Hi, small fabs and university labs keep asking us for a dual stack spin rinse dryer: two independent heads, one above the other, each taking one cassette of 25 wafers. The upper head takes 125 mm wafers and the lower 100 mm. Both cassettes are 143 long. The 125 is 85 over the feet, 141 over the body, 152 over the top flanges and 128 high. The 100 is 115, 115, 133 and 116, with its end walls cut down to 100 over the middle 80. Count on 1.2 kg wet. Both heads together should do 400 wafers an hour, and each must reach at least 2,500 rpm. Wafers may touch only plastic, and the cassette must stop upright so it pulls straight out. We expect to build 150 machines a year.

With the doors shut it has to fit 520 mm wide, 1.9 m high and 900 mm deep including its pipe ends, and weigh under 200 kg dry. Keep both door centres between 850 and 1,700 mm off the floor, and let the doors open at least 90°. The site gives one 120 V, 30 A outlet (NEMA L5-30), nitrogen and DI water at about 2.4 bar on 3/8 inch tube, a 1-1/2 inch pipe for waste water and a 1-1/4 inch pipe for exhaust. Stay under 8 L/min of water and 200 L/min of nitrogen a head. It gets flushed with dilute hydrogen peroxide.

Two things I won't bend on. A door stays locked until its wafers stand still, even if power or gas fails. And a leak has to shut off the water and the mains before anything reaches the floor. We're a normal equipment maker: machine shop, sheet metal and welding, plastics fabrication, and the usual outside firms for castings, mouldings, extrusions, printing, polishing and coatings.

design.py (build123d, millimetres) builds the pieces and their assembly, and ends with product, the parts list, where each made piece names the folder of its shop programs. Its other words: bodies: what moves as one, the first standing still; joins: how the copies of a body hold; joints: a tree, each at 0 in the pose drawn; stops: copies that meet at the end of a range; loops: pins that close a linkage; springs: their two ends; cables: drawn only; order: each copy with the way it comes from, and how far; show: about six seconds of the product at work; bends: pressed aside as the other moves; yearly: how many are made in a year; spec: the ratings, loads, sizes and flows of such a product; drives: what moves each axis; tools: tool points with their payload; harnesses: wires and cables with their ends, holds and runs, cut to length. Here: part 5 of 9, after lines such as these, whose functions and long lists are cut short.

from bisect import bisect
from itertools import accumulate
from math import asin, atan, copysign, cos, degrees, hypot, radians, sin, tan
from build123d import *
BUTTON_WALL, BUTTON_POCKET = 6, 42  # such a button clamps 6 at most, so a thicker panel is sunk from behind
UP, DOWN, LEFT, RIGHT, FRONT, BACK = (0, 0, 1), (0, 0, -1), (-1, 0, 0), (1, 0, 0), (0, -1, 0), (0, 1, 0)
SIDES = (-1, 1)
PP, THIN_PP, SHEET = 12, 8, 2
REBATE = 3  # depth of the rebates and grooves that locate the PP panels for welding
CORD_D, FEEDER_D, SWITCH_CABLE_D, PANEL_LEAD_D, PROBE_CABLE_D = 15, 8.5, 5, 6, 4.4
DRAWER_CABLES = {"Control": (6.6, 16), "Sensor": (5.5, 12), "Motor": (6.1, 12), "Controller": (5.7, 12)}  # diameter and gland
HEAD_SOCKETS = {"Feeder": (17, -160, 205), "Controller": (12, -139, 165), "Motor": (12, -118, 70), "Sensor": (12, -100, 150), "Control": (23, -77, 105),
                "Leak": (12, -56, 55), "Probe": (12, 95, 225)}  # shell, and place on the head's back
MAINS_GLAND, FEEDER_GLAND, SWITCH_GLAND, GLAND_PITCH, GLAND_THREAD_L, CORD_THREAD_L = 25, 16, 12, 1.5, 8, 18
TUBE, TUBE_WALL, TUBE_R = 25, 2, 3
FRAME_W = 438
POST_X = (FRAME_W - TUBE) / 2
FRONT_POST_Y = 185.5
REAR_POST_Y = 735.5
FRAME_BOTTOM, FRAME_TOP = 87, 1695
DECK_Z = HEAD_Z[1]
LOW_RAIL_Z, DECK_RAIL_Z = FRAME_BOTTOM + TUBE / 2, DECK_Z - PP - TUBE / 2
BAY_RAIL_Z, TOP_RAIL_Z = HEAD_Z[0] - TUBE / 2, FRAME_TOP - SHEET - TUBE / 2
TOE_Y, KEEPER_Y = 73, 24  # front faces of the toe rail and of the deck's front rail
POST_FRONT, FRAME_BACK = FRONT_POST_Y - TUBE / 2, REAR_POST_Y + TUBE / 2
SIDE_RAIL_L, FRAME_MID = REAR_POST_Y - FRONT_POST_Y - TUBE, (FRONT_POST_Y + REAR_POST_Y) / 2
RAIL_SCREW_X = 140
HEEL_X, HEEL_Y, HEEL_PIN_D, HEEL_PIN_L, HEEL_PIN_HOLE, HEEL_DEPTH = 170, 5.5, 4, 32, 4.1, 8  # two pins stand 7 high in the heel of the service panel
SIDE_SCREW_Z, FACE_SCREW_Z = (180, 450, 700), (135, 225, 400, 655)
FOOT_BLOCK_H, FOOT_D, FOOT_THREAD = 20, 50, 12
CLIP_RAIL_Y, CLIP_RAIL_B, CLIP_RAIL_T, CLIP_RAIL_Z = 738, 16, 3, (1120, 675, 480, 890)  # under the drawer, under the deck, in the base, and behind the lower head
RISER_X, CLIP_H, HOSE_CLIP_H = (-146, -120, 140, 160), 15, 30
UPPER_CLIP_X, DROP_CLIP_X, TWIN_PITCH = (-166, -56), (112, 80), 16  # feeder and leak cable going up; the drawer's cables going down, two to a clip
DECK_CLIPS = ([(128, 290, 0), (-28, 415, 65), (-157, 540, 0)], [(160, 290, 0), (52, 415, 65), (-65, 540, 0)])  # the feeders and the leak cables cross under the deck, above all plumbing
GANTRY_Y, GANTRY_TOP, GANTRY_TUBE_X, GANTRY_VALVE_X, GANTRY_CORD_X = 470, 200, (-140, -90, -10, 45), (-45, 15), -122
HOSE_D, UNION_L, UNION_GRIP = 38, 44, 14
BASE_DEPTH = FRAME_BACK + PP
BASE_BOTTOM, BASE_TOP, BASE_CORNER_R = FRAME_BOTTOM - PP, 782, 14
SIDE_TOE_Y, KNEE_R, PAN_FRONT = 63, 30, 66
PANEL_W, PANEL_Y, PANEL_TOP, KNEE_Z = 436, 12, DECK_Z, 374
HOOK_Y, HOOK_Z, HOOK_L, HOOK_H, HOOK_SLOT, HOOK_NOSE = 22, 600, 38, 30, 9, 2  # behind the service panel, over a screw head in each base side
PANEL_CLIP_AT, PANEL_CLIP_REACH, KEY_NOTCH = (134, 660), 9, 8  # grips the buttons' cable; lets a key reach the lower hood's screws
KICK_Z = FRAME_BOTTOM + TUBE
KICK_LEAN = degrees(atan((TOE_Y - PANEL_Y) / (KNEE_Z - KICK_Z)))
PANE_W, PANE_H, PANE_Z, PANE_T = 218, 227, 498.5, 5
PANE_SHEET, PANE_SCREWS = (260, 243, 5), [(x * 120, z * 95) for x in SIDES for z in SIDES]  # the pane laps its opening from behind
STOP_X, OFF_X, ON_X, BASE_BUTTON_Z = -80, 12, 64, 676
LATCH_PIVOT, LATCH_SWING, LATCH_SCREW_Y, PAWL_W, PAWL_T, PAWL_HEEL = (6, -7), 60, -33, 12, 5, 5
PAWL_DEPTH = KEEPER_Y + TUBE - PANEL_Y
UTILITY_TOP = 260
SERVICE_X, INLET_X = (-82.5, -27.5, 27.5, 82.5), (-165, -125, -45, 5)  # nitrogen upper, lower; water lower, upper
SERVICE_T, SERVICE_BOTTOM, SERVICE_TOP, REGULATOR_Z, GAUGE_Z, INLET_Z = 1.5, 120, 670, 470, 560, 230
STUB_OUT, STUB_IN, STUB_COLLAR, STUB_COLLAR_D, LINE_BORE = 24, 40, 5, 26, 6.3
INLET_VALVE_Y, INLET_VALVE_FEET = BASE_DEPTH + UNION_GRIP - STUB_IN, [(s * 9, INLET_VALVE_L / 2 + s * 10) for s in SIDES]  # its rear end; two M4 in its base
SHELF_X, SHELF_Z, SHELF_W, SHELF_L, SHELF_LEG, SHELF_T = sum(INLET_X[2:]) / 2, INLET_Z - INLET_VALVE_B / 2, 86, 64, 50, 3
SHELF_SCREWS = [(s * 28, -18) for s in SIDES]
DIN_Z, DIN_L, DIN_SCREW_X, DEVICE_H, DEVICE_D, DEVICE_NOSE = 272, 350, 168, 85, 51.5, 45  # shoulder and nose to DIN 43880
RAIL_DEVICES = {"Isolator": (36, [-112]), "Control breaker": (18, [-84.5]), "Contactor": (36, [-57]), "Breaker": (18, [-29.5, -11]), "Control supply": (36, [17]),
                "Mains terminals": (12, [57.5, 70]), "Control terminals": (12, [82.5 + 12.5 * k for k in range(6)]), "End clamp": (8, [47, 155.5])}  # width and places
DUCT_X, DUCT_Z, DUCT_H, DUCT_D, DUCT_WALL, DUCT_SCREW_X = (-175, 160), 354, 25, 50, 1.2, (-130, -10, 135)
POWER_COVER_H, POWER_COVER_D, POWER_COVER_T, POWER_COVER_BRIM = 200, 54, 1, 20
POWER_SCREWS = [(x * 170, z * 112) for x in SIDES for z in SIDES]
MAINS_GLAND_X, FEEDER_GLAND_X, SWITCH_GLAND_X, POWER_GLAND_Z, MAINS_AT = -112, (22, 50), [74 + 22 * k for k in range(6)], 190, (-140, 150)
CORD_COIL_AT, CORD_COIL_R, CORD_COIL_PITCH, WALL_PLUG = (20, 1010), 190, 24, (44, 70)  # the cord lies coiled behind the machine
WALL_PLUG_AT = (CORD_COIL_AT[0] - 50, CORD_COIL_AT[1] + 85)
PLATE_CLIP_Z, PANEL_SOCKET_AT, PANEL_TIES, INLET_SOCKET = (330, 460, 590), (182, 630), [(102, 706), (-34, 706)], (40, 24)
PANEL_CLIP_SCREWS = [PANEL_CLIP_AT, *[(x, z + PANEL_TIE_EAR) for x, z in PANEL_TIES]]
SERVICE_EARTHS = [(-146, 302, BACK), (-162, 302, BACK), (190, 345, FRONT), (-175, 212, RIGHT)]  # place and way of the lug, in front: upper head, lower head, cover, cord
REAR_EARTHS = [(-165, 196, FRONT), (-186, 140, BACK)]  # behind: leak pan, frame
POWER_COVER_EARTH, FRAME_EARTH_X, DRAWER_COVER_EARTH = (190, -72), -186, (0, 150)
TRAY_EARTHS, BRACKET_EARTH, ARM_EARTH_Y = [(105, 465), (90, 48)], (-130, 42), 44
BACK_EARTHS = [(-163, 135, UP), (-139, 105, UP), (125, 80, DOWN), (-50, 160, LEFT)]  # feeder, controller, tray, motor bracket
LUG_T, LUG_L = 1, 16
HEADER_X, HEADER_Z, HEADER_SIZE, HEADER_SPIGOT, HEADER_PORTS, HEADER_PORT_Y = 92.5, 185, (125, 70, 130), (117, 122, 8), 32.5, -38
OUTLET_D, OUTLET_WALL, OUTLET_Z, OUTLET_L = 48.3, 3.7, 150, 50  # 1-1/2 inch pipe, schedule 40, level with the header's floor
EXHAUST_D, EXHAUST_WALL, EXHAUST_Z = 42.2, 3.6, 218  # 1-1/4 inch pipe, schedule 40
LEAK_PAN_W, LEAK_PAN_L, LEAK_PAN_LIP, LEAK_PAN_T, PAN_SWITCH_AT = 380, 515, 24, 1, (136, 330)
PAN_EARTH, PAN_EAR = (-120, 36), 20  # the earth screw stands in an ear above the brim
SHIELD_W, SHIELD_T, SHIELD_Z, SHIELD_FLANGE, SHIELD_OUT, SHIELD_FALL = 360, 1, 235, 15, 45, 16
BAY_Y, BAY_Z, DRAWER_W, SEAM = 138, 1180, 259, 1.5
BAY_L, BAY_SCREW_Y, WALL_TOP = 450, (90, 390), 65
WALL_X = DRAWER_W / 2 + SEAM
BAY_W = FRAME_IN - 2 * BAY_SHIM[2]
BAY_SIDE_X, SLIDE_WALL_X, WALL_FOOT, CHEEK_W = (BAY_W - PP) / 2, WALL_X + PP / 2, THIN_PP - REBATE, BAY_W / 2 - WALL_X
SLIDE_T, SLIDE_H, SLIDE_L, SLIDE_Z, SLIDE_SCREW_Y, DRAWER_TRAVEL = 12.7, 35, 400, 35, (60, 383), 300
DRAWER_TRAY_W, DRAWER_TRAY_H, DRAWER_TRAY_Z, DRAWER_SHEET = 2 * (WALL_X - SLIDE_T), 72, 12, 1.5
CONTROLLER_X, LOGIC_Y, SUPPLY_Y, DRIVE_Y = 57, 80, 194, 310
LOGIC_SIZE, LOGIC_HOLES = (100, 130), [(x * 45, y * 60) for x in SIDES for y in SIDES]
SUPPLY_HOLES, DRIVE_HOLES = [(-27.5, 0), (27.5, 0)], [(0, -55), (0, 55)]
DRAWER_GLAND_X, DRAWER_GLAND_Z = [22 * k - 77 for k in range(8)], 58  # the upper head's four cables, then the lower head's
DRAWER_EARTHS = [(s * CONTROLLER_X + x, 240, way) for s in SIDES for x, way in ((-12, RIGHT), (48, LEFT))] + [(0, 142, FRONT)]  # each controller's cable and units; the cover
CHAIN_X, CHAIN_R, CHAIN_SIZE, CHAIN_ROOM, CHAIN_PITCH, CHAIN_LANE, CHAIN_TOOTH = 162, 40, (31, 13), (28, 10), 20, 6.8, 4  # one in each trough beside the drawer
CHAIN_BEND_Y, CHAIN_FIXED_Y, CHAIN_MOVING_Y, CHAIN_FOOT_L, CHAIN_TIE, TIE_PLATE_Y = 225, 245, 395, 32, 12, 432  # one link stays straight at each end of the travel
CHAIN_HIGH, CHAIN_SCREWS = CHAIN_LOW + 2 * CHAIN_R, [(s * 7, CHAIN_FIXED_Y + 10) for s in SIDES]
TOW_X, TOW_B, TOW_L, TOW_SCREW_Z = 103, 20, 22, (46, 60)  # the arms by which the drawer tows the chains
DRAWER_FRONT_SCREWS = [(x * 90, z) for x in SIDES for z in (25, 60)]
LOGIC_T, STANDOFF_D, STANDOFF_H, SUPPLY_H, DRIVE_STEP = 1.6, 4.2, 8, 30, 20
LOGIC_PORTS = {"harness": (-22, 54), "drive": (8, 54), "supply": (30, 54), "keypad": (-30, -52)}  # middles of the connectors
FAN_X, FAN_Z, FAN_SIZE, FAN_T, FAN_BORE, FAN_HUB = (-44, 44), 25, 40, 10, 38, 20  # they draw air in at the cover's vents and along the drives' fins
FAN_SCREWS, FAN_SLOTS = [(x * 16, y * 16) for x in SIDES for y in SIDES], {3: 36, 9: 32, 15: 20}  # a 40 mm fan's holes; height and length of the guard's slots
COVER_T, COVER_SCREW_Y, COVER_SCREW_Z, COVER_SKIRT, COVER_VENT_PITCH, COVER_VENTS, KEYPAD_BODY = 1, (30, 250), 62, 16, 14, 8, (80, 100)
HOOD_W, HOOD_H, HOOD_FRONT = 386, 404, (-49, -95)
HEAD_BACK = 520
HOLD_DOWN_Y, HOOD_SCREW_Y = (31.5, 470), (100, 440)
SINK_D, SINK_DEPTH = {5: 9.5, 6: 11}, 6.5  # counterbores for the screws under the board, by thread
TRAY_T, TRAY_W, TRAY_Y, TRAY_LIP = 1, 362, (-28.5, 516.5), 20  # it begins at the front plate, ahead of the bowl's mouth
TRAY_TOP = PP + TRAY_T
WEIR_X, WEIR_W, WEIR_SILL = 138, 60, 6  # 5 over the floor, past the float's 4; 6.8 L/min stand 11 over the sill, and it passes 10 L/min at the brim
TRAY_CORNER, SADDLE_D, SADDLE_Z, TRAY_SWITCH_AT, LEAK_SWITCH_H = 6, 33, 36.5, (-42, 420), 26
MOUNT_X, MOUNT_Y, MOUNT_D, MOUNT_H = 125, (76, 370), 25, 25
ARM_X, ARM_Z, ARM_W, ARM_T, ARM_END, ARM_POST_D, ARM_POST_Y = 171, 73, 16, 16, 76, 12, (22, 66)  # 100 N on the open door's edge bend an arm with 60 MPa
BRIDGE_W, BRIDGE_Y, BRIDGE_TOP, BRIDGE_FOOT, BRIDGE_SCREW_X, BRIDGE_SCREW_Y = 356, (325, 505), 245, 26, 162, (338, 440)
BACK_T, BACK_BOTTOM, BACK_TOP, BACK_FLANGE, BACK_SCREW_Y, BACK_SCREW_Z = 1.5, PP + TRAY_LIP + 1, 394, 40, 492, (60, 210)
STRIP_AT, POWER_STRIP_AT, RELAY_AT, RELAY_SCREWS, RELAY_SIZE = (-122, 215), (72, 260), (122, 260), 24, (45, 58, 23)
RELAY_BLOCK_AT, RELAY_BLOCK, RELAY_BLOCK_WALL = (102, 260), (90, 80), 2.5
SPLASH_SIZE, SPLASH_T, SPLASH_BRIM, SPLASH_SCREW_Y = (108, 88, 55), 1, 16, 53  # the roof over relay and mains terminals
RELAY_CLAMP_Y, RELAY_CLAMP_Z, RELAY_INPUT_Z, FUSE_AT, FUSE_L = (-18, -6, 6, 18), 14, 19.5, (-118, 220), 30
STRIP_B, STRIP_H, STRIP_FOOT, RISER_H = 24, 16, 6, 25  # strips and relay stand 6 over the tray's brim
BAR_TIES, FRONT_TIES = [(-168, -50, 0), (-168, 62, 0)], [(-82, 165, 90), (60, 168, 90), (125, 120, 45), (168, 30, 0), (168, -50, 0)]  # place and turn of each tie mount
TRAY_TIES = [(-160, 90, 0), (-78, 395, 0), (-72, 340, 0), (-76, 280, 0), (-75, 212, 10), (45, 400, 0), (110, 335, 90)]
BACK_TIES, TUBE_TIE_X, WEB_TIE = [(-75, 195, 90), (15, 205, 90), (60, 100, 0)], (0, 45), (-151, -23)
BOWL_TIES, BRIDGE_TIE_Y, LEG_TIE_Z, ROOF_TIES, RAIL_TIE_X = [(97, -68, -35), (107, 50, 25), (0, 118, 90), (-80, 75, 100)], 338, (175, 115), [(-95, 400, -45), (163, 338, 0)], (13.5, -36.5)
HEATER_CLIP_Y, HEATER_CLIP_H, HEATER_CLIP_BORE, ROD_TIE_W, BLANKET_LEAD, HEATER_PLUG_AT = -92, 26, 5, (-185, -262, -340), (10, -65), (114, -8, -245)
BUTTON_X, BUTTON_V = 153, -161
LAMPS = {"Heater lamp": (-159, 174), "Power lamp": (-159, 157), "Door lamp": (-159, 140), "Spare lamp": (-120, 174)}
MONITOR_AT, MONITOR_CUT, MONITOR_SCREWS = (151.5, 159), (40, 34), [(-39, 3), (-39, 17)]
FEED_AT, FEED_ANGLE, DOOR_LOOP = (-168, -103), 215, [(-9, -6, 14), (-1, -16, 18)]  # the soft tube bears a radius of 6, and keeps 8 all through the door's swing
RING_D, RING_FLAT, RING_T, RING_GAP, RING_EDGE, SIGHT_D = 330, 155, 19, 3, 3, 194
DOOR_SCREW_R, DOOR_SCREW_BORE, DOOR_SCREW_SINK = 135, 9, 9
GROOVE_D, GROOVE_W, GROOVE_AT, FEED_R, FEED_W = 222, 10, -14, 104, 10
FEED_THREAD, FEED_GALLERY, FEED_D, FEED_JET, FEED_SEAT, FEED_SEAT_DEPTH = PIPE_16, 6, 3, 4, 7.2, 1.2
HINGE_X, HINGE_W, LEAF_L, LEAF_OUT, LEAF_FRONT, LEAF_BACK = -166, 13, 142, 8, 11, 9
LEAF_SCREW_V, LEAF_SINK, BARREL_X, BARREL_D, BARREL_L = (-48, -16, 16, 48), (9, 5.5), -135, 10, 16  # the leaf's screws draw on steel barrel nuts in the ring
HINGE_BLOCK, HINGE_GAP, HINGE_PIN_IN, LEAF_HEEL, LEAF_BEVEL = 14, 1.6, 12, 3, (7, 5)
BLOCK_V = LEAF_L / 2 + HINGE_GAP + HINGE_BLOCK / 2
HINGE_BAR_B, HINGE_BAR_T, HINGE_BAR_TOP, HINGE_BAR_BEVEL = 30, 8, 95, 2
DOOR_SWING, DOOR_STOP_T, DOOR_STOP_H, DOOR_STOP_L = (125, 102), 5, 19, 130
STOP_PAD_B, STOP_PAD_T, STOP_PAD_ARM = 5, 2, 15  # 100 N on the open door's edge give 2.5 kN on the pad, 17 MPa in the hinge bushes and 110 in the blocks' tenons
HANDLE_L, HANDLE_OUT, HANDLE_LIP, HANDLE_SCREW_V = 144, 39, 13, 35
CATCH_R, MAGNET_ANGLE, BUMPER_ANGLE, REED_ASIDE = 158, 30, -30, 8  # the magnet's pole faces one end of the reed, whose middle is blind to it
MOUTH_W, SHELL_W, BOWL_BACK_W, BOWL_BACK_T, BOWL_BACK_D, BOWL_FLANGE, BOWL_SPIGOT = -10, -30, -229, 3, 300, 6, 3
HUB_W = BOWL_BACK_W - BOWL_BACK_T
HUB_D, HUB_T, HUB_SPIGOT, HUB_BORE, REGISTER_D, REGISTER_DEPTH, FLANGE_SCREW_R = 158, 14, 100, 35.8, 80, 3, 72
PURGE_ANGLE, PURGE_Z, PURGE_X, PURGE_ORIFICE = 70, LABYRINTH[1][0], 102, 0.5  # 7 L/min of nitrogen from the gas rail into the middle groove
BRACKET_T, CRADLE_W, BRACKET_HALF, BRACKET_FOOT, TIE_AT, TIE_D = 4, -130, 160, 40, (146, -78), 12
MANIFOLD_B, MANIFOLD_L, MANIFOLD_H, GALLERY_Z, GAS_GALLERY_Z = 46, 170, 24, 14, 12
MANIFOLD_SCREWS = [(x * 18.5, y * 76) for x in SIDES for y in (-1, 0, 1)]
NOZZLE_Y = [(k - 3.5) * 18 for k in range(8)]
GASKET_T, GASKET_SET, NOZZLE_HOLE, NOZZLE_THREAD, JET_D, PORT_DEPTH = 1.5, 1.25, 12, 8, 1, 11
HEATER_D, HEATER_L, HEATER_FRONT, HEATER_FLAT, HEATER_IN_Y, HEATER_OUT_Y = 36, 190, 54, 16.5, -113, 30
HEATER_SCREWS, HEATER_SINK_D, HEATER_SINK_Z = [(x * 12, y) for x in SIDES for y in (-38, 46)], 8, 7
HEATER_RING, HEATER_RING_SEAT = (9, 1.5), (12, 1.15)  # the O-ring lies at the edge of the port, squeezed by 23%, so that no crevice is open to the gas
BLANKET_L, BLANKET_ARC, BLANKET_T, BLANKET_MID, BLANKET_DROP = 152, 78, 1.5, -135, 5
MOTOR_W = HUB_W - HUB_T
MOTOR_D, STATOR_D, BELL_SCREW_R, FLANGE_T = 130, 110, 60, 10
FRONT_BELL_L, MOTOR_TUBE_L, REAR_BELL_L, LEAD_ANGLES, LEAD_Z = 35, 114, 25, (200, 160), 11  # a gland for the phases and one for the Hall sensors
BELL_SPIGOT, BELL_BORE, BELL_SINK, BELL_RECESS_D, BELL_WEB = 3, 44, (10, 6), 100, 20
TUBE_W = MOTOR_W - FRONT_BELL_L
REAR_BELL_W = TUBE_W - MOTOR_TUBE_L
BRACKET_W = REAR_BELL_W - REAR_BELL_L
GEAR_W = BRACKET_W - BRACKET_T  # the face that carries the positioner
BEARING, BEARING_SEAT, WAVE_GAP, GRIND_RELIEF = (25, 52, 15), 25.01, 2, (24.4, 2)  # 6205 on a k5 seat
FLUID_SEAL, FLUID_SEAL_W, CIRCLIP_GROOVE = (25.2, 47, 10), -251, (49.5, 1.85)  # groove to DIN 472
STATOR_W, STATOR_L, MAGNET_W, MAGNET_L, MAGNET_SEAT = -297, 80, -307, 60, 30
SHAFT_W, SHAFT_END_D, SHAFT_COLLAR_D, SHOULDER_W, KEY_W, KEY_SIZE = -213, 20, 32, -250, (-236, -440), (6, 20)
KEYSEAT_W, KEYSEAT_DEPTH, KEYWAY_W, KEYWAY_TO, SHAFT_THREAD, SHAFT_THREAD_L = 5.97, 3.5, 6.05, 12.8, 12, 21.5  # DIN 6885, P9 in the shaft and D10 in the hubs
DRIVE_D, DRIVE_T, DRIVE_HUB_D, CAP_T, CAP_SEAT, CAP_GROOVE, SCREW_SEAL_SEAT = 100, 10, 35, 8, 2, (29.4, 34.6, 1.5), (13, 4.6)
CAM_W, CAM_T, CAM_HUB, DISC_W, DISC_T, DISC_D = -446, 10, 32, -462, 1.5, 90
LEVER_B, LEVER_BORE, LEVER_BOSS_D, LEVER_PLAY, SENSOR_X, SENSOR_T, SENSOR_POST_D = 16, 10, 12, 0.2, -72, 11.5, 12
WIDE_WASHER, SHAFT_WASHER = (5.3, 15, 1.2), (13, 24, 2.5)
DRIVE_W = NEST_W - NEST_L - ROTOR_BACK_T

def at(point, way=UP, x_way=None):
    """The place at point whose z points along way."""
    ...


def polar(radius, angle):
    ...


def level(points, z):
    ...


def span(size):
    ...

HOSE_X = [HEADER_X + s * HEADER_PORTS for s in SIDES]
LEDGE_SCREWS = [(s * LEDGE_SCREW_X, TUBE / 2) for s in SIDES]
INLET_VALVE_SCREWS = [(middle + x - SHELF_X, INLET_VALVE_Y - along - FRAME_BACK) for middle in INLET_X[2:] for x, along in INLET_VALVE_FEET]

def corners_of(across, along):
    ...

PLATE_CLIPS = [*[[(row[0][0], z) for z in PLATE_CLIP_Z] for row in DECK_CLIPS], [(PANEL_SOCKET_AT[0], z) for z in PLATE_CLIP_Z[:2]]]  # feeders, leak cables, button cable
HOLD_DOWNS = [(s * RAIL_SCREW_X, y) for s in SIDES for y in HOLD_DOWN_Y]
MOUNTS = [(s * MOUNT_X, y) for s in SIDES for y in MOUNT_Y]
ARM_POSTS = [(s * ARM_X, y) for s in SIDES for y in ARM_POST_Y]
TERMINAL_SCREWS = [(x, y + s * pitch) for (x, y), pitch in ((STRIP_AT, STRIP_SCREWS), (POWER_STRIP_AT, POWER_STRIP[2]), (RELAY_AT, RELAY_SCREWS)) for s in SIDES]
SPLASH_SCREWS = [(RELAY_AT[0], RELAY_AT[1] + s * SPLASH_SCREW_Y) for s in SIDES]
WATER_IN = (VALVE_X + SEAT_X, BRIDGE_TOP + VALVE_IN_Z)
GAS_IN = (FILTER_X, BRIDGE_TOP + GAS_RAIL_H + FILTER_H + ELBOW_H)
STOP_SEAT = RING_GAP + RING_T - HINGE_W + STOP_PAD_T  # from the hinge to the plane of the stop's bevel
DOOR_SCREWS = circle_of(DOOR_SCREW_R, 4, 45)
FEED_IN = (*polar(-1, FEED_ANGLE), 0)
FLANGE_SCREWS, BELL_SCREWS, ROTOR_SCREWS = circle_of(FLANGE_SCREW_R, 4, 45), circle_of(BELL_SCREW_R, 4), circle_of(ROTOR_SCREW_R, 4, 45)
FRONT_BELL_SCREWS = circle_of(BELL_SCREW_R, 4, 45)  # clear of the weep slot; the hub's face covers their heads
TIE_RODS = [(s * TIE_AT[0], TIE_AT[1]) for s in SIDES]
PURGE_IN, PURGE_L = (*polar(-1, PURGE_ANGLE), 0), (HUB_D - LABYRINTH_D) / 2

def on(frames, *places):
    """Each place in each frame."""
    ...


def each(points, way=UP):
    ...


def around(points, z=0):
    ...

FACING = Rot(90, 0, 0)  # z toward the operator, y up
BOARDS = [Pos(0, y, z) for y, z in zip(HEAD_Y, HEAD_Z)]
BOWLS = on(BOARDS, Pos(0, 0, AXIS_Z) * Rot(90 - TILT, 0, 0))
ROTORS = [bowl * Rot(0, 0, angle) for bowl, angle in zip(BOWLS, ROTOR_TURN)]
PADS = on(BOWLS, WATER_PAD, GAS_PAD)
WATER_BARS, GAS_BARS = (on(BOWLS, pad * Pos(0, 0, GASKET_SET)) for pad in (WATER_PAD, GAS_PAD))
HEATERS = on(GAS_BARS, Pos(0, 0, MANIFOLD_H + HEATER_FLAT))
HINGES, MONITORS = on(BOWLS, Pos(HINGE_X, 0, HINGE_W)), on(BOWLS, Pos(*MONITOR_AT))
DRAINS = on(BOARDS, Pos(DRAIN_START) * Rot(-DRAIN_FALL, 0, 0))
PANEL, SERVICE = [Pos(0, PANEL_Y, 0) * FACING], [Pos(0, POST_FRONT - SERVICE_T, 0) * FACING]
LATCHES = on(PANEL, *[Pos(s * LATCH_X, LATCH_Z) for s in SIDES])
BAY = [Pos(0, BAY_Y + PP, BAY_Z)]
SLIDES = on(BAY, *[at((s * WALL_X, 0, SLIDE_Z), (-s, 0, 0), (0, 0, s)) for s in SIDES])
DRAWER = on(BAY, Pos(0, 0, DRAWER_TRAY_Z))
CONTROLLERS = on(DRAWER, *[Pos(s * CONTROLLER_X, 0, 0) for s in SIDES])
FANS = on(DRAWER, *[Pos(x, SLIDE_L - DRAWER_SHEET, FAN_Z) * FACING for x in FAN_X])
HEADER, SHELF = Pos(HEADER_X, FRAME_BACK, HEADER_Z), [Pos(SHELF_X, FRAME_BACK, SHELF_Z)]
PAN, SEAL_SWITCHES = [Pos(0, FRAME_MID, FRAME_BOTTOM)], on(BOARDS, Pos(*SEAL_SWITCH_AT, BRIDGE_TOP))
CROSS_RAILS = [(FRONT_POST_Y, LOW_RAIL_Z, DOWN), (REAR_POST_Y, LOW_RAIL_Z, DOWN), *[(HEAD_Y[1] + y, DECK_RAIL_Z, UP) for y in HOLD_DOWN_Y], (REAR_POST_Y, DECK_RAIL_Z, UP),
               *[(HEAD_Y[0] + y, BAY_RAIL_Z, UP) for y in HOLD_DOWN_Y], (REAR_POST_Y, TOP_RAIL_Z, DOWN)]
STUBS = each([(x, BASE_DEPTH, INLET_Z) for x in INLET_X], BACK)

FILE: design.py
SHEET_EARTHS = [  # what is earthed, where its lug lies, and the thickness of the sheet behind which its nut is clinched
    *[("Service plate-1", SERVICE[0] * at((x, z, 0), UP, way), SERVICE_T) for x, z, way in SERVICE_EARTHS],
    *[("Service plate-1", SERVICE[0] * at((x, z, -SERVICE_T), DOWN, way), SERVICE_T) for x, z, way in REAR_EARTHS],
    ("Power cover-1", SERVICE[0] * Pos(0, DIN_Z) * at((*POWER_COVER_EARTH, POWER_COVER_D - POWER_COVER_T / 2), DOWN, BACK), POWER_COVER_T),
    ("Leak pan-1", PAN[0] * at((PAN_EARTH[0], LEAK_PAN_T - LEAK_PAN_L / 2, PAN_EARTH[1]), BACK, LEFT), LEAK_PAN_T),
    *[("Drawer tray-1", DRAWER[0] * at((x, y, DRAWER_SHEET), UP, way), DRAWER_SHEET) for x, y, way in DRAWER_EARTHS],
    ("Drawer cover-1", DRAWER[0] * at((*DRAWER_COVER_EARTH, DRAWER_TRAY_H), DOWN, FRONT), COVER_T),
    *[(f"Drip tray-{h + 1}", board * at((*spot, TRAY_TOP), UP, way), TRAY_T) for h, board in enumerate(BOARDS) for spot, way in zip(TRAY_EARTHS, (BACK, RIGHT))],
    *[(f"Head back-{h + 1}", board * at((x, HEAD_BACK - BACK_T, z), FRONT, way), BACK_T) for h, board in enumerate(BOARDS) for x, z, way in BACK_EARTHS],
]
EARTHS = [  # in thicker metal the screw has a tapped hole
    *[earth[:2] for earth in SHEET_EARTHS],
    ("Clip gantry-1", at((FRAME_EARTH_X, GANTRY_Y, GANTRY_TOP), UP, FRONT)),
    *[(f"Motor bracket-{h + 1}", bowl * at((*BRACKET_EARTH, GEAR_W), DOWN, RIGHT)) for h, bowl in enumerate(BOWLS)],
    *[(f"Plate arm-{2 * h + 2}", board * at((ARM_X, ARM_EARTH_Y, ARM_Z + ARM_T), UP, LEFT)) for h, board in enumerate(BOARDS)],
]
HEAVY_EARTHS = [earth for earth in EARTHS[2:] if earth[0] in ("Service plate-1", "Power cover-1", "Leak pan-1", "Clip gantry-1")]  # 6 mm2; the first two serve the feeders
EARTH_PARTS = {"Earth nut": SHEET_EARTHS, "Earth lug": HEAVY_EARTHS,
               "Small earth lug": [earth for earth in EARTHS if earth not in HEAVY_EARTHS], "Earth screw": EARTHS}

SOCKETS = {name: on(BOARDS, at((x, HEAD_BACK, z), BACK, DOWN)) for name, (_, x, z) in HEAD_SOCKETS.items()} | {"Panel": on(SERVICE, at((*PANEL_SOCKET_AT, 0), UP, FRONT))}
SHELL_OF = {name: shell for name, (shell, *_) in HEAD_SOCKETS.items()} | {"Panel": 12}
PLUG_TURNS = dict.fromkeys(DRAWER_CABLES, (0, 180)) | {"Probe": (90, 90)}  # the other plugs point down
GLANDS = {  # thread, cable, wall and places
    "Cord": (MAINS_GLAND, CORD_D, PP, [at((MAINS_AT[0], BASE_DEPTH, MAINS_AT[1]), BACK)]),
    **{name: (size, cable, SERVICE_T, on(SERVICE, *each([(x, POWER_GLAND_Z, -SERVICE_T) for x in places], DOWN))) for name, size, cable, places in (
        ("Mains", MAINS_GLAND, CORD_D, [MAINS_GLAND_X]), ("Feeder", FEEDER_GLAND, FEEDER_D, FEEDER_GLAND_X), ("Switch cable", SWITCH_GLAND, SWITCH_CABLE_D, SWITCH_GLAND_X))},
    **{f"{name} cable": (size, cable, DRAWER_SHEET, on(DRAWER, *[at((x, SLIDE_L, DRAWER_GLAND_Z), BACK, UP) for x in DRAWER_GLAND_X[k::4]])) for k, (name, (cable, size)) in enumerate(DRAWER_CABLES.items())},
}


def turned(spots, z, way=UP):
    """Clips or tie mounts on a face, each turned by its angle."""
    return [Pos(x, y, z) * Rot(0, 0, angle) * at((0, 0, 0), way, RIGHT) for x, y, angle in spots]


def plate_clips(spots):
    return on(SERVICE, *[at((*spot, -SERVICE_T), DOWN, RIGHT) for spot in spots])

def lane_clips(k):
    """The clips of a pair of cables, from the service plate to the opening in the deck."""
    return plate_clips(PLATE_CLIPS[k]) + turned(DECK_CLIPS[k], DECK_Z - PP, DOWN)


def tower_clips(k):
    return [Pos(UPPER_CLIP_X[k], CLIP_RAIL_Y, z) * FACING for z in sorted(CLIP_RAIL_Z)[2:]]


PLACES = {
    # connectors and glands
    **{f"{name} socket": places for name, places in SOCKETS.items()},
    **{f"{name} socket nut": on(places, at((0, 0, -BACK_T), DOWN, RIGHT)) for name, places in SOCKETS.items()},
    **{f"{name} plug": [place * Rot(0, 0, angle) for place, angle in zip(places, PLUG_TURNS.get(name, (0, 0)))] for name, places in SOCKETS.items()},
    **{f"{name} gland": places for name, (*_, places) in GLANDS.items()},
    **{f"{name} gland nut": on(places, at((0, 0, -wall), DOWN, RIGHT)) for name, (*_, wall, places) in GLANDS.items()},
    # frame
    "Post": [Pos(s * POST_X, y, FRAME_BOTTOM) * Rot(0, 0, angle) for s in SIDES for y, angle in ((FRONT_POST_Y, 0), (REAR_POST_Y, 180))],
    "Post cap": [Pos(s * POST_X, y, FRAME_TOP - SHEET) for s in SIDES for y in (FRONT_POST_Y, REAR_POST_Y)],
    "Foot block": [Pos(s * POST_X, y, FRAME_BOTTOM - FOOT_BLOCK_H) for s in SIDES for y in (FRONT_POST_Y, REAR_POST_Y)],
    "Side rail": [Pos(s * POST_X, POST_FRONT + TUBE, z) for s in SIDES for z in (LOW_RAIL_Z, DECK_RAIL_Z, TOP_RAIL_Z)],
    "Bay rail": [Pos(s * POST_X, POST_FRONT + TUBE, BAY_RAIL_Z) * Rot(0, angle, 0) for s, angle in zip(SIDES, (180, 0))],
    "Toe nose": [Pos(s * POST_X, TOE_Y + TUBE, LOW_RAIL_Z) for s in SIDES],
    "Deck nose": [Pos(s * POST_X, KEEPER_Y + TUBE, DECK_RAIL_Z) for s in SIDES],
    "Cross rail": [at((0, y, z), way, RIGHT) for y, z, way in CROSS_RAILS],
    "Keeper rail": [Pos(0, KEEPER_Y + TUBE / 2, DECK_RAIL_Z)],
    "Toe rail": [Pos(0, TOE_Y + TUBE / 2, LOW_RAIL_Z)],
    "Heel pin": [Pos(s * HEEL_X, TOE_Y + HEEL_Y, FRAME_BOTTOM) for s in SIDES],
    "Clip rail": [Pos(0, CLIP_RAIL_Y, z) for z in CLIP_RAIL_Z],
    "Tube clip": [Pos(x, CLIP_RAIL_Y, z) * FACING for z, places in ((CLIP_RAIL_Z[1], RISER_X), (CLIP_RAIL_Z[3], RISER_X), (CLIP_RAIL_Z[0], RISER_X[::3])) for x in places]
                 + [Pos(x, GANTRY_Y, GANTRY_TOP) for x in GANTRY_TUBE_X],
    "Hose clip": [Pos(x, CLIP_RAIL_Y, z) * FACING for z, places in zip(CLIP_RAIL_Z[::2], (HOSE_X[:1], HOSE_X[::-1])) for x in places],
    "Clip gantry": [Pos(0, GANTRY_Y, GANTRY_TOP)],
    "Cord clip": [at((GANTRY_CORD_X, GANTRY_Y, GANTRY_TOP - CLIP_RAIL_T), DOWN, RIGHT)],
    "Feeder clip": tower_clips(0),
    "Cable clip": [*tower_clips(1), *plate_clips(PLATE_CLIPS[2]), *[at((x, GANTRY_Y, GANTRY_TOP - CLIP_RAIL_T), DOWN, RIGHT) for x in GANTRY_VALVE_X]],
    "Twin feeder clip": lane_clips(0),
    "Twin cable clip": lane_clips(1),
    "Twin harness clip": [at((x, CLIP_RAIL_Y + CLIP_RAIL_T, CLIP_RAIL_Z[0]), BACK, LEFT) for x in DROP_CLIP_X],
    "Levelling foot": [Pos(s * POST_X, FRONT_POST_Y) for s in SIDES],
    "Anchor foot": [Pos(s * POST_X, REAR_POST_Y) for s in SIDES],
    "Foot nut": each([(s * POST_X, y, FRAME_BOTTOM - FOOT_BLOCK_H) for y in (FRONT_POST_Y, REAR_POST_Y) for s in SIDES], DOWN),
    # base
    "Left base side": [Pos(-(FRAME_W + PP) / 2, 0, BASE_BOTTOM)],
    "Right base side": [Pos((FRAME_W + PP) / 2, 0, BASE_BOTTOM)],
    "Deck strip": [Pos(s * (POST_X + REBATE / 2), FRAME_MID, DECK_Z - PP) for s in SIDES],
    "Side screw": [at((s * (FRAME_W / 2 + PP), y, z), (s, 0, 0)) for s in SIDES for y in (FRONT_POST_Y, REAR_POST_Y) for z in SIDE_SCREW_Z],
    "Bottom pan": [Pos(0, PAN_FRONT, BASE_BOTTOM)],
    "Pan screw": each([(s * RAIL_SCREW_X, y, BASE_BOTTOM) for s in SIDES for y in (FRONT_POST_Y, REAR_POST_Y)], DOWN),
    "Deck": [Pos(0, KEEPER_Y, DECK_Z - PP)],
    "Deck screw": each([(s * RAIL_SCREW_X, REAR_POST_Y, DECK_Z) for s in SIDES]),
    "Ledge screw": each([(x, KEEPER_Y + y, DECK_Z) for x, y in LEDGE_SCREWS]),
    "Back panel": [Pos(0, FRAME_BACK, UTILITY_TOP + 1)],
    "Utility panel": [Pos(0, FRAME_BACK, BASE_BOTTOM)],
    "Back panel screw": each([(s * POST_X, BASE_DEPTH, z) for z in FACE_SCREW_Z for s in SIDES], BACK),
    "Inlet stub": STUBS,
    "Inlet union": on(STUBS[:2], at((0, 0, UNION_GRIP - STUB_IN), DOWN)),
    "Inlet valve": [at((x, INLET_VALVE_Y, INLET_Z), FRONT, RIGHT) for x in INLET_X[2:]],
    "Inlet nut": each([(x, FRAME_BACK, INLET_Z) for x in INLET_X], FRONT),
    "Inlet bracket": SHELF,
    "Inlet bracket nut": on(SHELF, *each([(x, -SHELF_T, z) for x, z in SHELF_SCREWS], FRONT)),
    "Inlet bracket washer": on(SHELF, *each([(x, PP, z) for x, z in SHELF_SCREWS], BACK)),
    "Inlet bracket screw": on(SHELF, *each([(x, PP + WIDE_WASHER[2], z) for x, z in SHELF_SCREWS], BACK)),
    "Inlet valve screw": on(SHELF, *each(level(INLET_VALVE_SCREWS, -SHELF_T), DOWN)),
    "Mains plug": [at((*WALL_PLUG_AT, WALL_PLUG[0] / 2), RIGHT)],
    "Earth nut": [place * at((0, 0, -sheet), DOWN) for _, place, sheet in SHEET_EARTHS],
    **{name: [place * Pos(0, 0, k * LUG_T) for _, place in EARTH_PARTS[name]] for name, k in (("Earth lug", 0), ("Small earth lug", 0), ("Earth screw", 1))},
    "Drain header": [HEADER],
    "Drain outlet": [at((HEADER_X, FRAME_BACK + REBATE, OUTLET_Z), BACK)],
    "Exhaust stub": [at((HEADER_X, FRAME_BACK + REBATE, EXHAUST_Z), BACK)],
    "Leak pan": PAN,
    "Pan corner": on(PAN, *around(corners_of(span(LEAK_PAN_W), span(LEAK_PAN_L)))),
    "Pan leak switch": [Pos(*PAN_SWITCH_AT, FRAME_BOTTOM + LEAK_PAN_T)],
    "Service plate": on(SERVICE, Pos(0, SERVICE_BOTTOM)),
    "Drip shield": [Pos(0, POST_FRONT, SHIELD_Z)],
    "Service plate nut": on(SERVICE, *each([(x, DIN_Z + z, -SERVICE_T) for x, z in POWER_SCREWS + [(s * DIN_SCREW_X, 0) for s in SIDES] + [(x, DUCT_Z - DIN_Z) for x in DUCT_SCREW_X]], DOWN)),
    "Service plate screw": on(SERVICE, *[Pos(s * POST_X, z) for s in SIDES for z in FACE_SCREW_Z]),
    "Gas regulator": on(SERVICE, *[Pos(x, REGULATOR_Z, -SERVICE_T) for x in SERVICE_X[:2]]),
    "Water regulator": on(SERVICE, *[Pos(x, REGULATOR_Z, -SERVICE_T) for x in SERVICE_X[2:]]),
    "Regulator nut": on(SERVICE, *[Pos(x, REGULATOR_Z) for x in SERVICE_X]),
    "Gauge": on(SERVICE, *[Pos(x, GAUGE_Z) for x in SERVICE_X]),
    "Gauge nut": on(SERVICE, *each([(x, GAUGE_Z, -SERVICE_T) for x in SERVICE_X], DOWN)),
    "DIN rail": on(SERVICE, Pos(0, DIN_Z)),
    "DIN rail screw": on(SERVICE, *[Pos(s * DIN_SCREW_X, DIN_Z, 1) for s in SIDES]),
    **{name: on(SERVICE, *[Pos(x, DIN_Z) for x in places]) for name, (_, places) in RAIL_DEVICES.items()},
    "Wire duct": on(SERVICE, Pos(0, DUCT_Z)),
    "Duct lid": on(SERVICE, Pos(0, DUCT_Z, DUCT_D)),
    "Duct screw": on(SERVICE, *[Pos(x, DUCT_Z, DUCT_WALL) for x in DUCT_SCREW_X]),
    "Power cover": on(SERVICE, Pos(0, DIN_Z)),
    "Power cover screw": on(SERVICE, *[Pos(x, DIN_Z + z, POWER_COVER_T) for x, z in POWER_SCREWS]),
    # service panel
    "Service panel": on(PANEL, Pos(0, KNEE_Z)),
    "Kick panel": [Pos(0, TOE_Y, KICK_Z) * Rot(90 + KICK_LEAN, 0, 0)],
    "Panel hook": [at((s * (PANEL_W - THIN_PP) / 2, PANEL_Y + PP, HOOK_Z), RIGHT, BACK) for s in SIDES],
    "Hook screw": [at((s * FRAME_W / 2, PANEL_Y + PP + HOOK_Y, HOOK_Z), (-s, 0, 0)) for s in SIDES],
    "Panel clip": on(PANEL, at((*PANEL_CLIP_AT, -PP), DOWN, RIGHT)),
    "Panel clip screw": on(PANEL, *each(level(PANEL_CLIP_SCREWS, -PP - 2), DOWN)),
    "Panel tie": on(PANEL, *turned([(*spot, 90) for spot in PANEL_TIES], -PP, DOWN)),
    "Pane": on(PANEL, Pos(0, PANE_Z, -PP - PANE_T)),
    "Pane screw": on(PANEL, *each([(x, PANE_Z + z, -PP - PANE_T) for x, z in PANE_SCREWS], DOWN)),
    "Latch body": LATCHES,
    "Latch lever": LATCHES,
    "Latch pawl": on(LATCHES, Pos(0, LATCH_PIVOT[0], -PAWL_DEPTH)),
    "Pawl screw": on(LATCHES, at((0, LATCH_PIVOT[0], -PAWL_DEPTH - PAWL_T), DOWN)),
    "Latch bracket": on(LATCHES, Pos(0, LATCH_SCREW_Y, -PP)),
    "Latch screw": on(LATCHES, at((0, LATCH_SCREW_Y, -PP - 8), DOWN)),
    **{f"{name} {part}": on(PANEL, Pos(x, BASE_BUTTON_Z)) for name, x in (("Emergency", STOP_X), ("Off", OFF_X), ("On", ON_X)) for part in ("switch", "button")},
    "Base button nut": on(PANEL, *each([(x, BASE_BUTTON_Z, -BUTTON_WALL) for x in (STOP_X, OFF_X, ON_X)], DOWN)),
    # drawer
    "Bay floor": BAY,
    "Bay side": on(BAY, *[Pos(s * BAY_SIDE_X, 0) for s in SIDES]),
    "Slide wall": on(BAY, *[Pos(s * SLIDE_WALL_X, 0) for s in SIDES]),
    "Bay cheek": on(BAY, *[Pos(s * (WALL_X + CHEEK_W / 2), -PP) for s in SIDES]),
    "Bay screw": on(BAY, *[at((s * (BAY_W / 2 - PP), y, BAY_RAIL_Z - BAY_Z), (-s, 0, 0)) for s in SIDES for y in BAY_SCREW_Y]),
    "Slide channel": SLIDES,
    "Slide runner": SLIDES,
    "Channel screw": on(SLIDES, *each([(0, y, -PP) for y in SLIDE_SCREW_Y], DOWN)),
    "Runner screw": on(SLIDES, *each([(0, y, SLIDE_T + DRAWER_SHEET) for y in SLIDE_SCREW_Y])),
    "Drawer front": on(BAY, Pos(0, -PP)),
    "Drawer tray": DRAWER,
    "Drawer front screw": on(DRAWER, *each([(x, DRAWER_SHEET, z) for x, z in DRAWER_FRONT_SCREWS], BACK)),
    "Drawer cover": on(DRAWER, Pos(0, 0, DRAWER_TRAY_H)),
    "Drawer cover screw": on(DRAWER, *[at((s * (DRAWER_TRAY_W / 2 + COVER_T), y, COVER_SCREW_Z), (s, 0, 0)) for s in SIDES for y in COVER_SCREW_Y]),
    "Drawer cover nut": on(DRAWER, *[at((s * (DRAWER_TRAY_W / 2 - DRAWER_SHEET), y, COVER_SCREW_Z), (-s, 0, 0)) for s in SIDES for y in COVER_SCREW_Y]),
    "Energy chain": on(BAY, *[Pos(s * CHAIN_X, 0) for s in SIDES]),
    "Tie plate": on(BAY, *[Pos(s * CHAIN_X, TIE_PLATE_Y, THIN_PP) for s in SIDES]),
    "Trough screw": on(BAY, *[Pos(s * CHAIN_X + x, y, THIN_PP + 3) for s in SIDES for x, foot in CHAIN_SCREWS for y in (foot, TIE_PLATE_Y)]),
    "Left tow arm": on(DRAWER, Pos(0, SLIDE_L)),
    "Right tow arm": on(DRAWER, Pos(0, SLIDE_L)),
    "Tow arm screw": on(DRAWER, *each([(s * TOW_X, SLIDE_L + SHEET, z) for s in SIDES for z in TOW_SCREW_Z], BACK)),
    "Tow arm nut": on(DRAWER, *each([(s * TOW_X, SLIDE_L - DRAWER_SHEET, z) for s in SIDES for z in TOW_SCREW_Z], FRONT)),
    "Standoff": on(CONTROLLERS, *[Pos(x, LOGIC_Y + y) for x, y in LOGIC_HOLES]),
    "Logic board": on(CONTROLLERS, Pos(0, LOGIC_Y, STANDOFF_H)),
    "Logic board screw": on(CONTROLLERS, *[Pos(x, LOGIC_Y + y, STANDOFF_H + LOGIC_T) for x, y in LOGIC_HOLES]),
    "Power supply": on(CONTROLLERS, Pos(0, SUPPLY_Y, DRAWER_SHEET)),
    "Tie mount": on(CONTROLLERS, *[Pos(LOGIC_PORTS[name][0], SUPPLY_Y, DRAWER_SHEET + SUPPLY_H) for name in ("harness", "drive")]),
    "Motor drive": on(CONTROLLERS, Pos(0, DRIVE_Y, DRAWER_SHEET)),
    "Module screw": on(CONTROLLERS, *each([(x, middle + y, 0) for middle, holes in ((SUPPLY_Y, SUPPLY_HOLES), (DRIVE_Y, DRIVE_HOLES)) for x, y in holes], DOWN)),
    "Fan": FANS,
    "Fan screw": on(FANS, *each(level(FAN_SCREWS, -DRAWER_SHEET), DOWN)),
    "Fan nut": on(FANS, *around(FAN_SCREWS, FAN_T)),
    "Keypad": on(CONTROLLERS, Pos(0, LOGIC_Y, DRAWER_TRAY_H + COVER_T)),
    # heads: board, hood, back
    "Head board": BOARDS,
    "Post bush": on(BOARDS, *around(ARM_POSTS)),
    "Mount bush": on(BOARDS, *around(MOUNTS)),
    "Drip tray": on(BOARDS, Pos(0, 0, PP)),
    "Tray corner": on(BOARDS, *around(corners_of(span(TRAY_W), TRAY_Y), PP)),
    "Overflow baffle": on(BOARDS, Pos(WEIR_X, TRAY_Y[1], PP)),
    "Upper head screw": on(BOARDS[:1], *around(HOLD_DOWNS, TRAY_TOP)),
    "Lower head screw": on(BOARDS[1:], *around(HOLD_DOWNS, TRAY_TOP)),
    "Upper hood side": on(BOARDS[:1], *[Pos(s * (HOOD_W - THIN_PP) / 2, 0) for s in SIDES]),
    "Lower hood side": on(BOARDS[1:], *[Pos(s * (HOOD_W - THIN_PP) / 2, 0) for s in SIDES]),
    "Upper hood top": on(BOARDS[:1], Pos(0, 0, HOOD_H - THIN_PP)),
    "Lower hood top": on(BOARDS[1:], Pos(0, 0, HOOD_H - THIN_PP)),
    "Hood screw": on(BOARDS, *[at((s * HOOD_W / 2, y, PP / 2), (s, 0, 0)) for s in SIDES for y in HOOD_SCREW_Y]),
    "Head back": on(BOARDS, Pos(0, HEAD_BACK)),
    "Head back screw": on(BOARDS, *[at((s * (BRIDGE_W / 2 + BACK_T), BACK_SCREW_Y, z), (s, 0, 0)) for s in SIDES for z in BACK_SCREW_Z]),
    "Line grommet": on(BOARDS, *each([(x, HEAD_BACK, z) for x, z in (WATER_IN, GAS_IN)], BACK)),
    "Fuse holder": on(BOARDS, at((FUSE_AT[0], HEAD_BACK, FUSE_AT[1]), BACK, DOWN)),
    "Fuse holder nut": on(BOARDS, at((FUSE_AT[0], HEAD_BACK - BACK_T, FUSE_AT[1]), FRONT)),
    "Back tie": on(on(BOARDS, Pos(0, HEAD_BACK) * FACING), *turned(BACK_TIES, BACK_T)),
    "Tray tie": on(BOARDS, *turned(TRAY_TIES, TRAY_TOP)),
    "Strip riser": on(BOARDS, Pos(*STRIP_AT, TRAY_TOP)),
    "Relay block": on(BOARDS, Pos(*RELAY_BLOCK_AT, TRAY_TOP)),
    "Tray leak switch": on(BOARDS, Pos(*TRAY_SWITCH_AT, TRAY_TOP)),
    "Terminal strip": on(BOARDS, Pos(*STRIP_AT, TRAY_TOP + RISER_H)),
    "Power strip": on(BOARDS, Pos(*POWER_STRIP_AT, TRAY_TOP + RISER_H)),
    "Heater relay": on(BOARDS, Pos(*RELAY_AT, TRAY_TOP + RISER_H)),
    "Splash cover": on(BOARDS, Pos(*RELAY_BLOCK_AT, TRAY_TOP)),
    "Splash cover screw": on(BOARDS, *around(SPLASH_SCREWS, TRAY_TOP + SPLASH_T)),
    "Terminal screw": on(BOARDS, *around(TERMINAL_SCREWS, TRAY_TOP + RISER_H + STRIP_FOOT)),
    "Shock mount": on(BOARDS, *around(MOUNTS, TRAY_TOP)),
    "Mount screw": on(BOARDS, *each(level(MOUNTS, SINK_DEPTH), DOWN)),
    "Mount nut": on(BOARDS, *around(MOUNTS, TRAY_TOP + MOUNT_H + BRACKET_T)),
    # heads: front plate
    "Front plate": BOWLS,
    "Hinge bar": on(BOWLS, Pos(HINGE_X, 0, -SHEET)),
    "Door stop": on(HINGES[:1], Pos(0, 0, -HINGE_W)),
    "Stop pad": on(HINGES[:1], Rot(0, -DOOR_SWING[0], 0) * Pos(STOP_PAD_ARM, 0, STOP_SEAT)),
    "Plate arm": on(BOARDS, *[Pos(s * ARM_X, 0, ARM_Z) for s in SIDES]),
    "Arm post": on(BOARDS, *around(ARM_POSTS, TRAY_TOP)),
    "Post foot screw": on(BOARDS, *each(level(ARM_POSTS, SINK_DEPTH), DOWN)),
    "Arm screw": on(BOARDS, *around(ARM_POSTS, ARM_Z + ARM_T)),
    **{name: on(BOWLS, Pos(*point)) for name, point in LAMPS.items()},
    "Lamp nut": on(BOWLS, *each(level(LAMPS.values(), -SHEET), DOWN)),
    "Start switch": on(BOWLS, Pos(-BUTTON_X, BUTTON_V)),
    "Upper start button": on(BOWLS[:1], Pos(-BUTTON_X, BUTTON_V)),
    "Lower start button": on(BOWLS[1:], Pos(-BUTTON_X, BUTTON_V)),
    "Stop switch": on(BOWLS, Pos(BUTTON_X, BUTTON_V)),
    "Stop button": on(BOWLS, Pos(BUTTON_X, BUTTON_V)),
    "Head button nut": on(BOWLS, *each([(s * BUTTON_X, BUTTON_V, -SHEET) for s in SIDES], DOWN)),
    "Monitor": MONITORS,
    "Monitor lens": on(MONITORS, Pos(0, 6, 6)),
    "Monitor dial": on(MONITORS, Pos(0, -11, 6)),
    "Monitor switch": on(MONITORS, Pos(-34, 7, 6)),
    "Monitor screw": on(MONITORS, *each(level(MONITOR_SCREWS, -SHEET), DOWN)),
    "Feed grommet": on(BOWLS, Pos(*FEED_AT)),
    "Reed switch": on(BOWLS, Rot(0, 0, MAGNET_ANGLE) * Pos(CATCH_R, REED_ASIDE, -SHEET)),
    "Front tie": on(BOWLS, *turned(BAR_TIES, -SHEET - HINGE_BAR_T, DOWN), *turned(FRONT_TIES, -SHEET, DOWN)),
    "Door bumper": on(BOWLS, at((*polar(CATCH_R, BUMPER_ANGLE), 0), DOWN)),

    # heads: door
    "Door ring": on(BOWLS, Pos(0, 0, RING_GAP)),
    "Door window": on(BOWLS, Pos(0, 0, RING_GAP)),
    "Door seal": on(BOWLS, Pos(0, 0, GROOVE_AT)),
    "Seal base": on(BOWLS, Pos(0, 0, GROOVE_AT - GROOVE_W / 2) * Rot(0, 0, FEED_ANGLE)),
    "Window screw": on(BOWLS, *around(DOOR_SCREWS, RING_GAP + RING_T - DOOR_SCREW_SINK)),
    "Feed O-ring": on(BOWLS, Pos(*polar(FEED_R, FEED_ANGLE), RING_GAP + FEED_SEAT_DEPTH / 2)),
    "Feed fitting": on(BOWLS, at((*polar(RING_D / 2, FEED_ANGLE), FEED_W), FEED_IN)),
    **{name: on(BOWLS, at((*polar(CATCH_R, MAGNET_ANGLE), RING_GAP), DOWN)) for name in ("Door magnet", "Magnet screw")},
    "Hinge leaf": HINGES,
    "Leaf screw": on(HINGES, *each([(LEAF_SINK[1] - LEAF_OUT, v, 0) for v in LEAF_SCREW_V], LEFT)),
    "Barrel nut": on(BOWLS, *[at((BARREL_X, v, HINGE_W), LEFT, UP) for v in LEAF_SCREW_V]),
    "Hinge bush": on(HINGES, *[at((0, s * LEAF_L / 2, 0), (0, s, 0)) for s in SIDES]),
    "Top hinge block": on(HINGES, Pos(0, BLOCK_V)),
    "Bottom hinge block": on(HINGES, Pos(0, -BLOCK_V)),
    "Hinge dowel": on(HINGES, at((0, BLOCK_V + HINGE_BLOCK / 2, 0), FRONT)),
    "Dowel screw": on(HINGES, at((-HINGE_BLOCK / 2, BLOCK_V, 0), LEFT)),
    "Hinge pin": on(HINGES, at((0, -LEAF_L / 2 - 1, 0), BACK)),
    "Hinge nut": on(HINGES, at((0, -BLOCK_V - HINGE_BLOCK / 2, 0), FRONT)),
    "Door handle": on(BOWLS, Pos(RING_FLAT, 0, RING_GAP)),
    "Handle screw": on(BOWLS, *each([(RING_FLAT + SHEET, s * HANDLE_SCREW_V, RING_GAP + RING_T / 2) for s in SIDES], RIGHT)),
    # heads: bowl
    "Bowl shell": on(BOWLS, Pos(0, 0, BOWL_BACK_W)),
    "Bowl ring": on(BOWLS, Pos(0, 0, MOUTH_W)),
    "Bowl back": on(BOWLS, Pos(0, 0, HUB_W)),
    "Bowl hub": on(BOWLS, Pos(0, 0, HUB_W)),
    "Drain tube": DRAINS,
    "Bowl cradle": on(BOWLS, Pos(0, 0, CRADLE_W)),
    "Purge barb": on(BOWLS, at((*polar(HUB_D / 2, PURGE_ANGLE), HUB_W + PURGE_Z), -Vector(PURGE_IN))),
    "Manifold pad": PADS,
    "Manifold gasket": PADS,
    "Manifold screw": on(PADS, *around(MANIFOLD_SCREWS, GASKET_SET + MANIFOLD_H)),
    "Water manifold": WATER_BARS,
    "Nozzle": on(WATER_BARS, *each([(0, y, 0) for y in NOZZLE_Y], DOWN)),
    "Water plug": on(WATER_BARS, at((0, MANIFOLD_L / 2, GALLERY_Z), BACK)),
    "Spray fitting": on(WATER_BARS, at((0, -MANIFOLD_L / 2, GALLERY_Z), FRONT, DOWN)),
    "Gas manifold": GAS_BARS,
    "Gas plug": on(GAS_BARS, at((0, -MANIFOLD_L / 2, GAS_GALLERY_Z), FRONT)),
    "Gas sensor": on(GAS_BARS, at((0, MANIFOLD_L / 2, GAS_GALLERY_Z), BACK, RIGHT)),
    "Heater body": HEATERS,
    "Heater O-ring": on(GAS_BARS, Pos(0, HEATER_OUT_Y, MANIFOLD_H - HEATER_RING_SEAT[1] / 2)),
    "Heater screw": on(HEATERS, *around(HEATER_SCREWS, HEATER_SINK_Z)),
    "Heater cartridge": on(HEATERS, at((0, HEATER_FRONT - HEATER_L, 0), FRONT)),
    "Heater thermostat": on(HEATERS, Pos(0, HEATER_OUT_Y)),
    "Heater elbow": on(HEATERS, at((0, HEATER_IN_Y, -HEATER_FLAT), DOWN, FRONT)),
    "Heater pressure switch": on(HEATERS, at((-HEATER_FLAT, HEATER_IN_Y, 0), LEFT, BACK)),
    "Switched blanket": on(BOWLS, Pos(0, 0, BLANKET_MID) * Rot(0, 0, -BLANKET_DROP)),
    "Plain blanket": on(BOWLS, Pos(0, 0, BLANKET_MID) * Rot(0, 0, 180 + BLANKET_DROP)),
    "Bowl tie": on(BOWLS, *turned(BOWL_TIES, HUB_W, DOWN)),
    "Wire eye": on(HEATERS, Pos(0, HEATER_CLIP_Y)),
    # heads: motor
    "Front bell": on(BOWLS, Pos(0, 0, MOTOR_W)),
    "Motor tube": on(BOWLS, Pos(0, 0, REAR_BELL_W)),
    "Rear bell": on(BOWLS, Pos(0, 0, BRACKET_W)),
    "Motor gland": on(BOWLS, *[at((*polar(MOTOR_D / 2, angle), BRACKET_W + LEAD_Z), (*polar(1, angle), 0)) for angle in LEAD_ANGLES]),
    "Motor bracket": on(BOWLS, Pos(0, 0, BRACKET_W)),
    "Front bell screw": on(BOWLS, *around(FRONT_BELL_SCREWS, MOTOR_W - BELL_SINK[1])),
    "Rear bell screw": on(BOWLS, *each(level(BELL_SCREWS, GEAR_W), DOWN)),
    "Flange screw": on(BOWLS, *each(level(FLANGE_SCREWS, MOTOR_W - FLANGE_T), DOWN)),
    "Tie rod": on(BOWLS, *around(TIE_RODS, BRACKET_W)),
    "Tie rod screw": on(BOWLS, *around(TIE_RODS, CRADLE_W), *each(level(TIE_RODS, GEAR_W), DOWN)),
    "Motor stator": on(BOWLS, Pos(0, 0, STATOR_W)),
    "Motor magnets": on(ROTORS, Pos(0, 0, MAGNET_W - MAGNET_L)),
    "Motor shaft": on(ROTORS, Pos(0, 0, SHAFT_W)),
    "Bearing outer ring": on(BOWLS, Pos(0, 0, TUBE_W), Pos(0, 0, BRACKET_W)),
    "Bearing inner ring": on(BOWLS, Pos(0, 0, TUBE_W), Pos(0, 0, BRACKET_W)),
    "Fluid seal": on(BOWLS, Pos(0, 0, FLUID_SEAL_W - FLUID_SEAL[2])),
    "Seal circlip": on(BOWLS, Pos(0, 0, FLUID_SEAL_W)),
    "Wave washer": on(BOWLS, Pos(0, 0, TUBE_W + BEARING[2] + WAVE_GAP / 2)),
    "Key": on(ROTORS, *[Pos(SHAFT_END_D / 2 - KEYSEAT_DEPTH, 0, w) for w in KEY_W]),
    "Drive plate": on(ROTORS, Pos(0, 0, DRIVE_W)),
    "Shaft cap": on(ROTORS, Pos(0, 0, DRIVE_W - CAP_SEAT)),
    "Cap O-ring": on(ROTORS, Pos(0, 0, DRIVE_W - 1.25)),
    "Screw O-ring": on(ROTORS, Pos(0, 0, DRIVE_W - CAP_SEAT + CAP_T - SCREW_SEAL_SEAT[1] + 0.6)),
    "Shaft screw": on(ROTORS, Pos(0, 0, DRIVE_W - CAP_SEAT + CAP_T)),
    # heads: positioner
    "Cam": on(ROTORS, Pos(0, 0, BRACKET_W)),
    "Speed disc": on(ROTORS, Pos(0, 0, DISC_W - DISC_T)),
    "Shaft washer": on(ROTORS, at((0, 0, DISC_W - DISC_T), DOWN)),
    "Shaft nut": on(ROTORS, at((0, 0, DISC_W - DISC_T - SHAFT_WASHER[2]), DOWN)),
    "Sensor post": on(BOWLS, at((SENSOR_X, 0, GEAR_W), DOWN)),
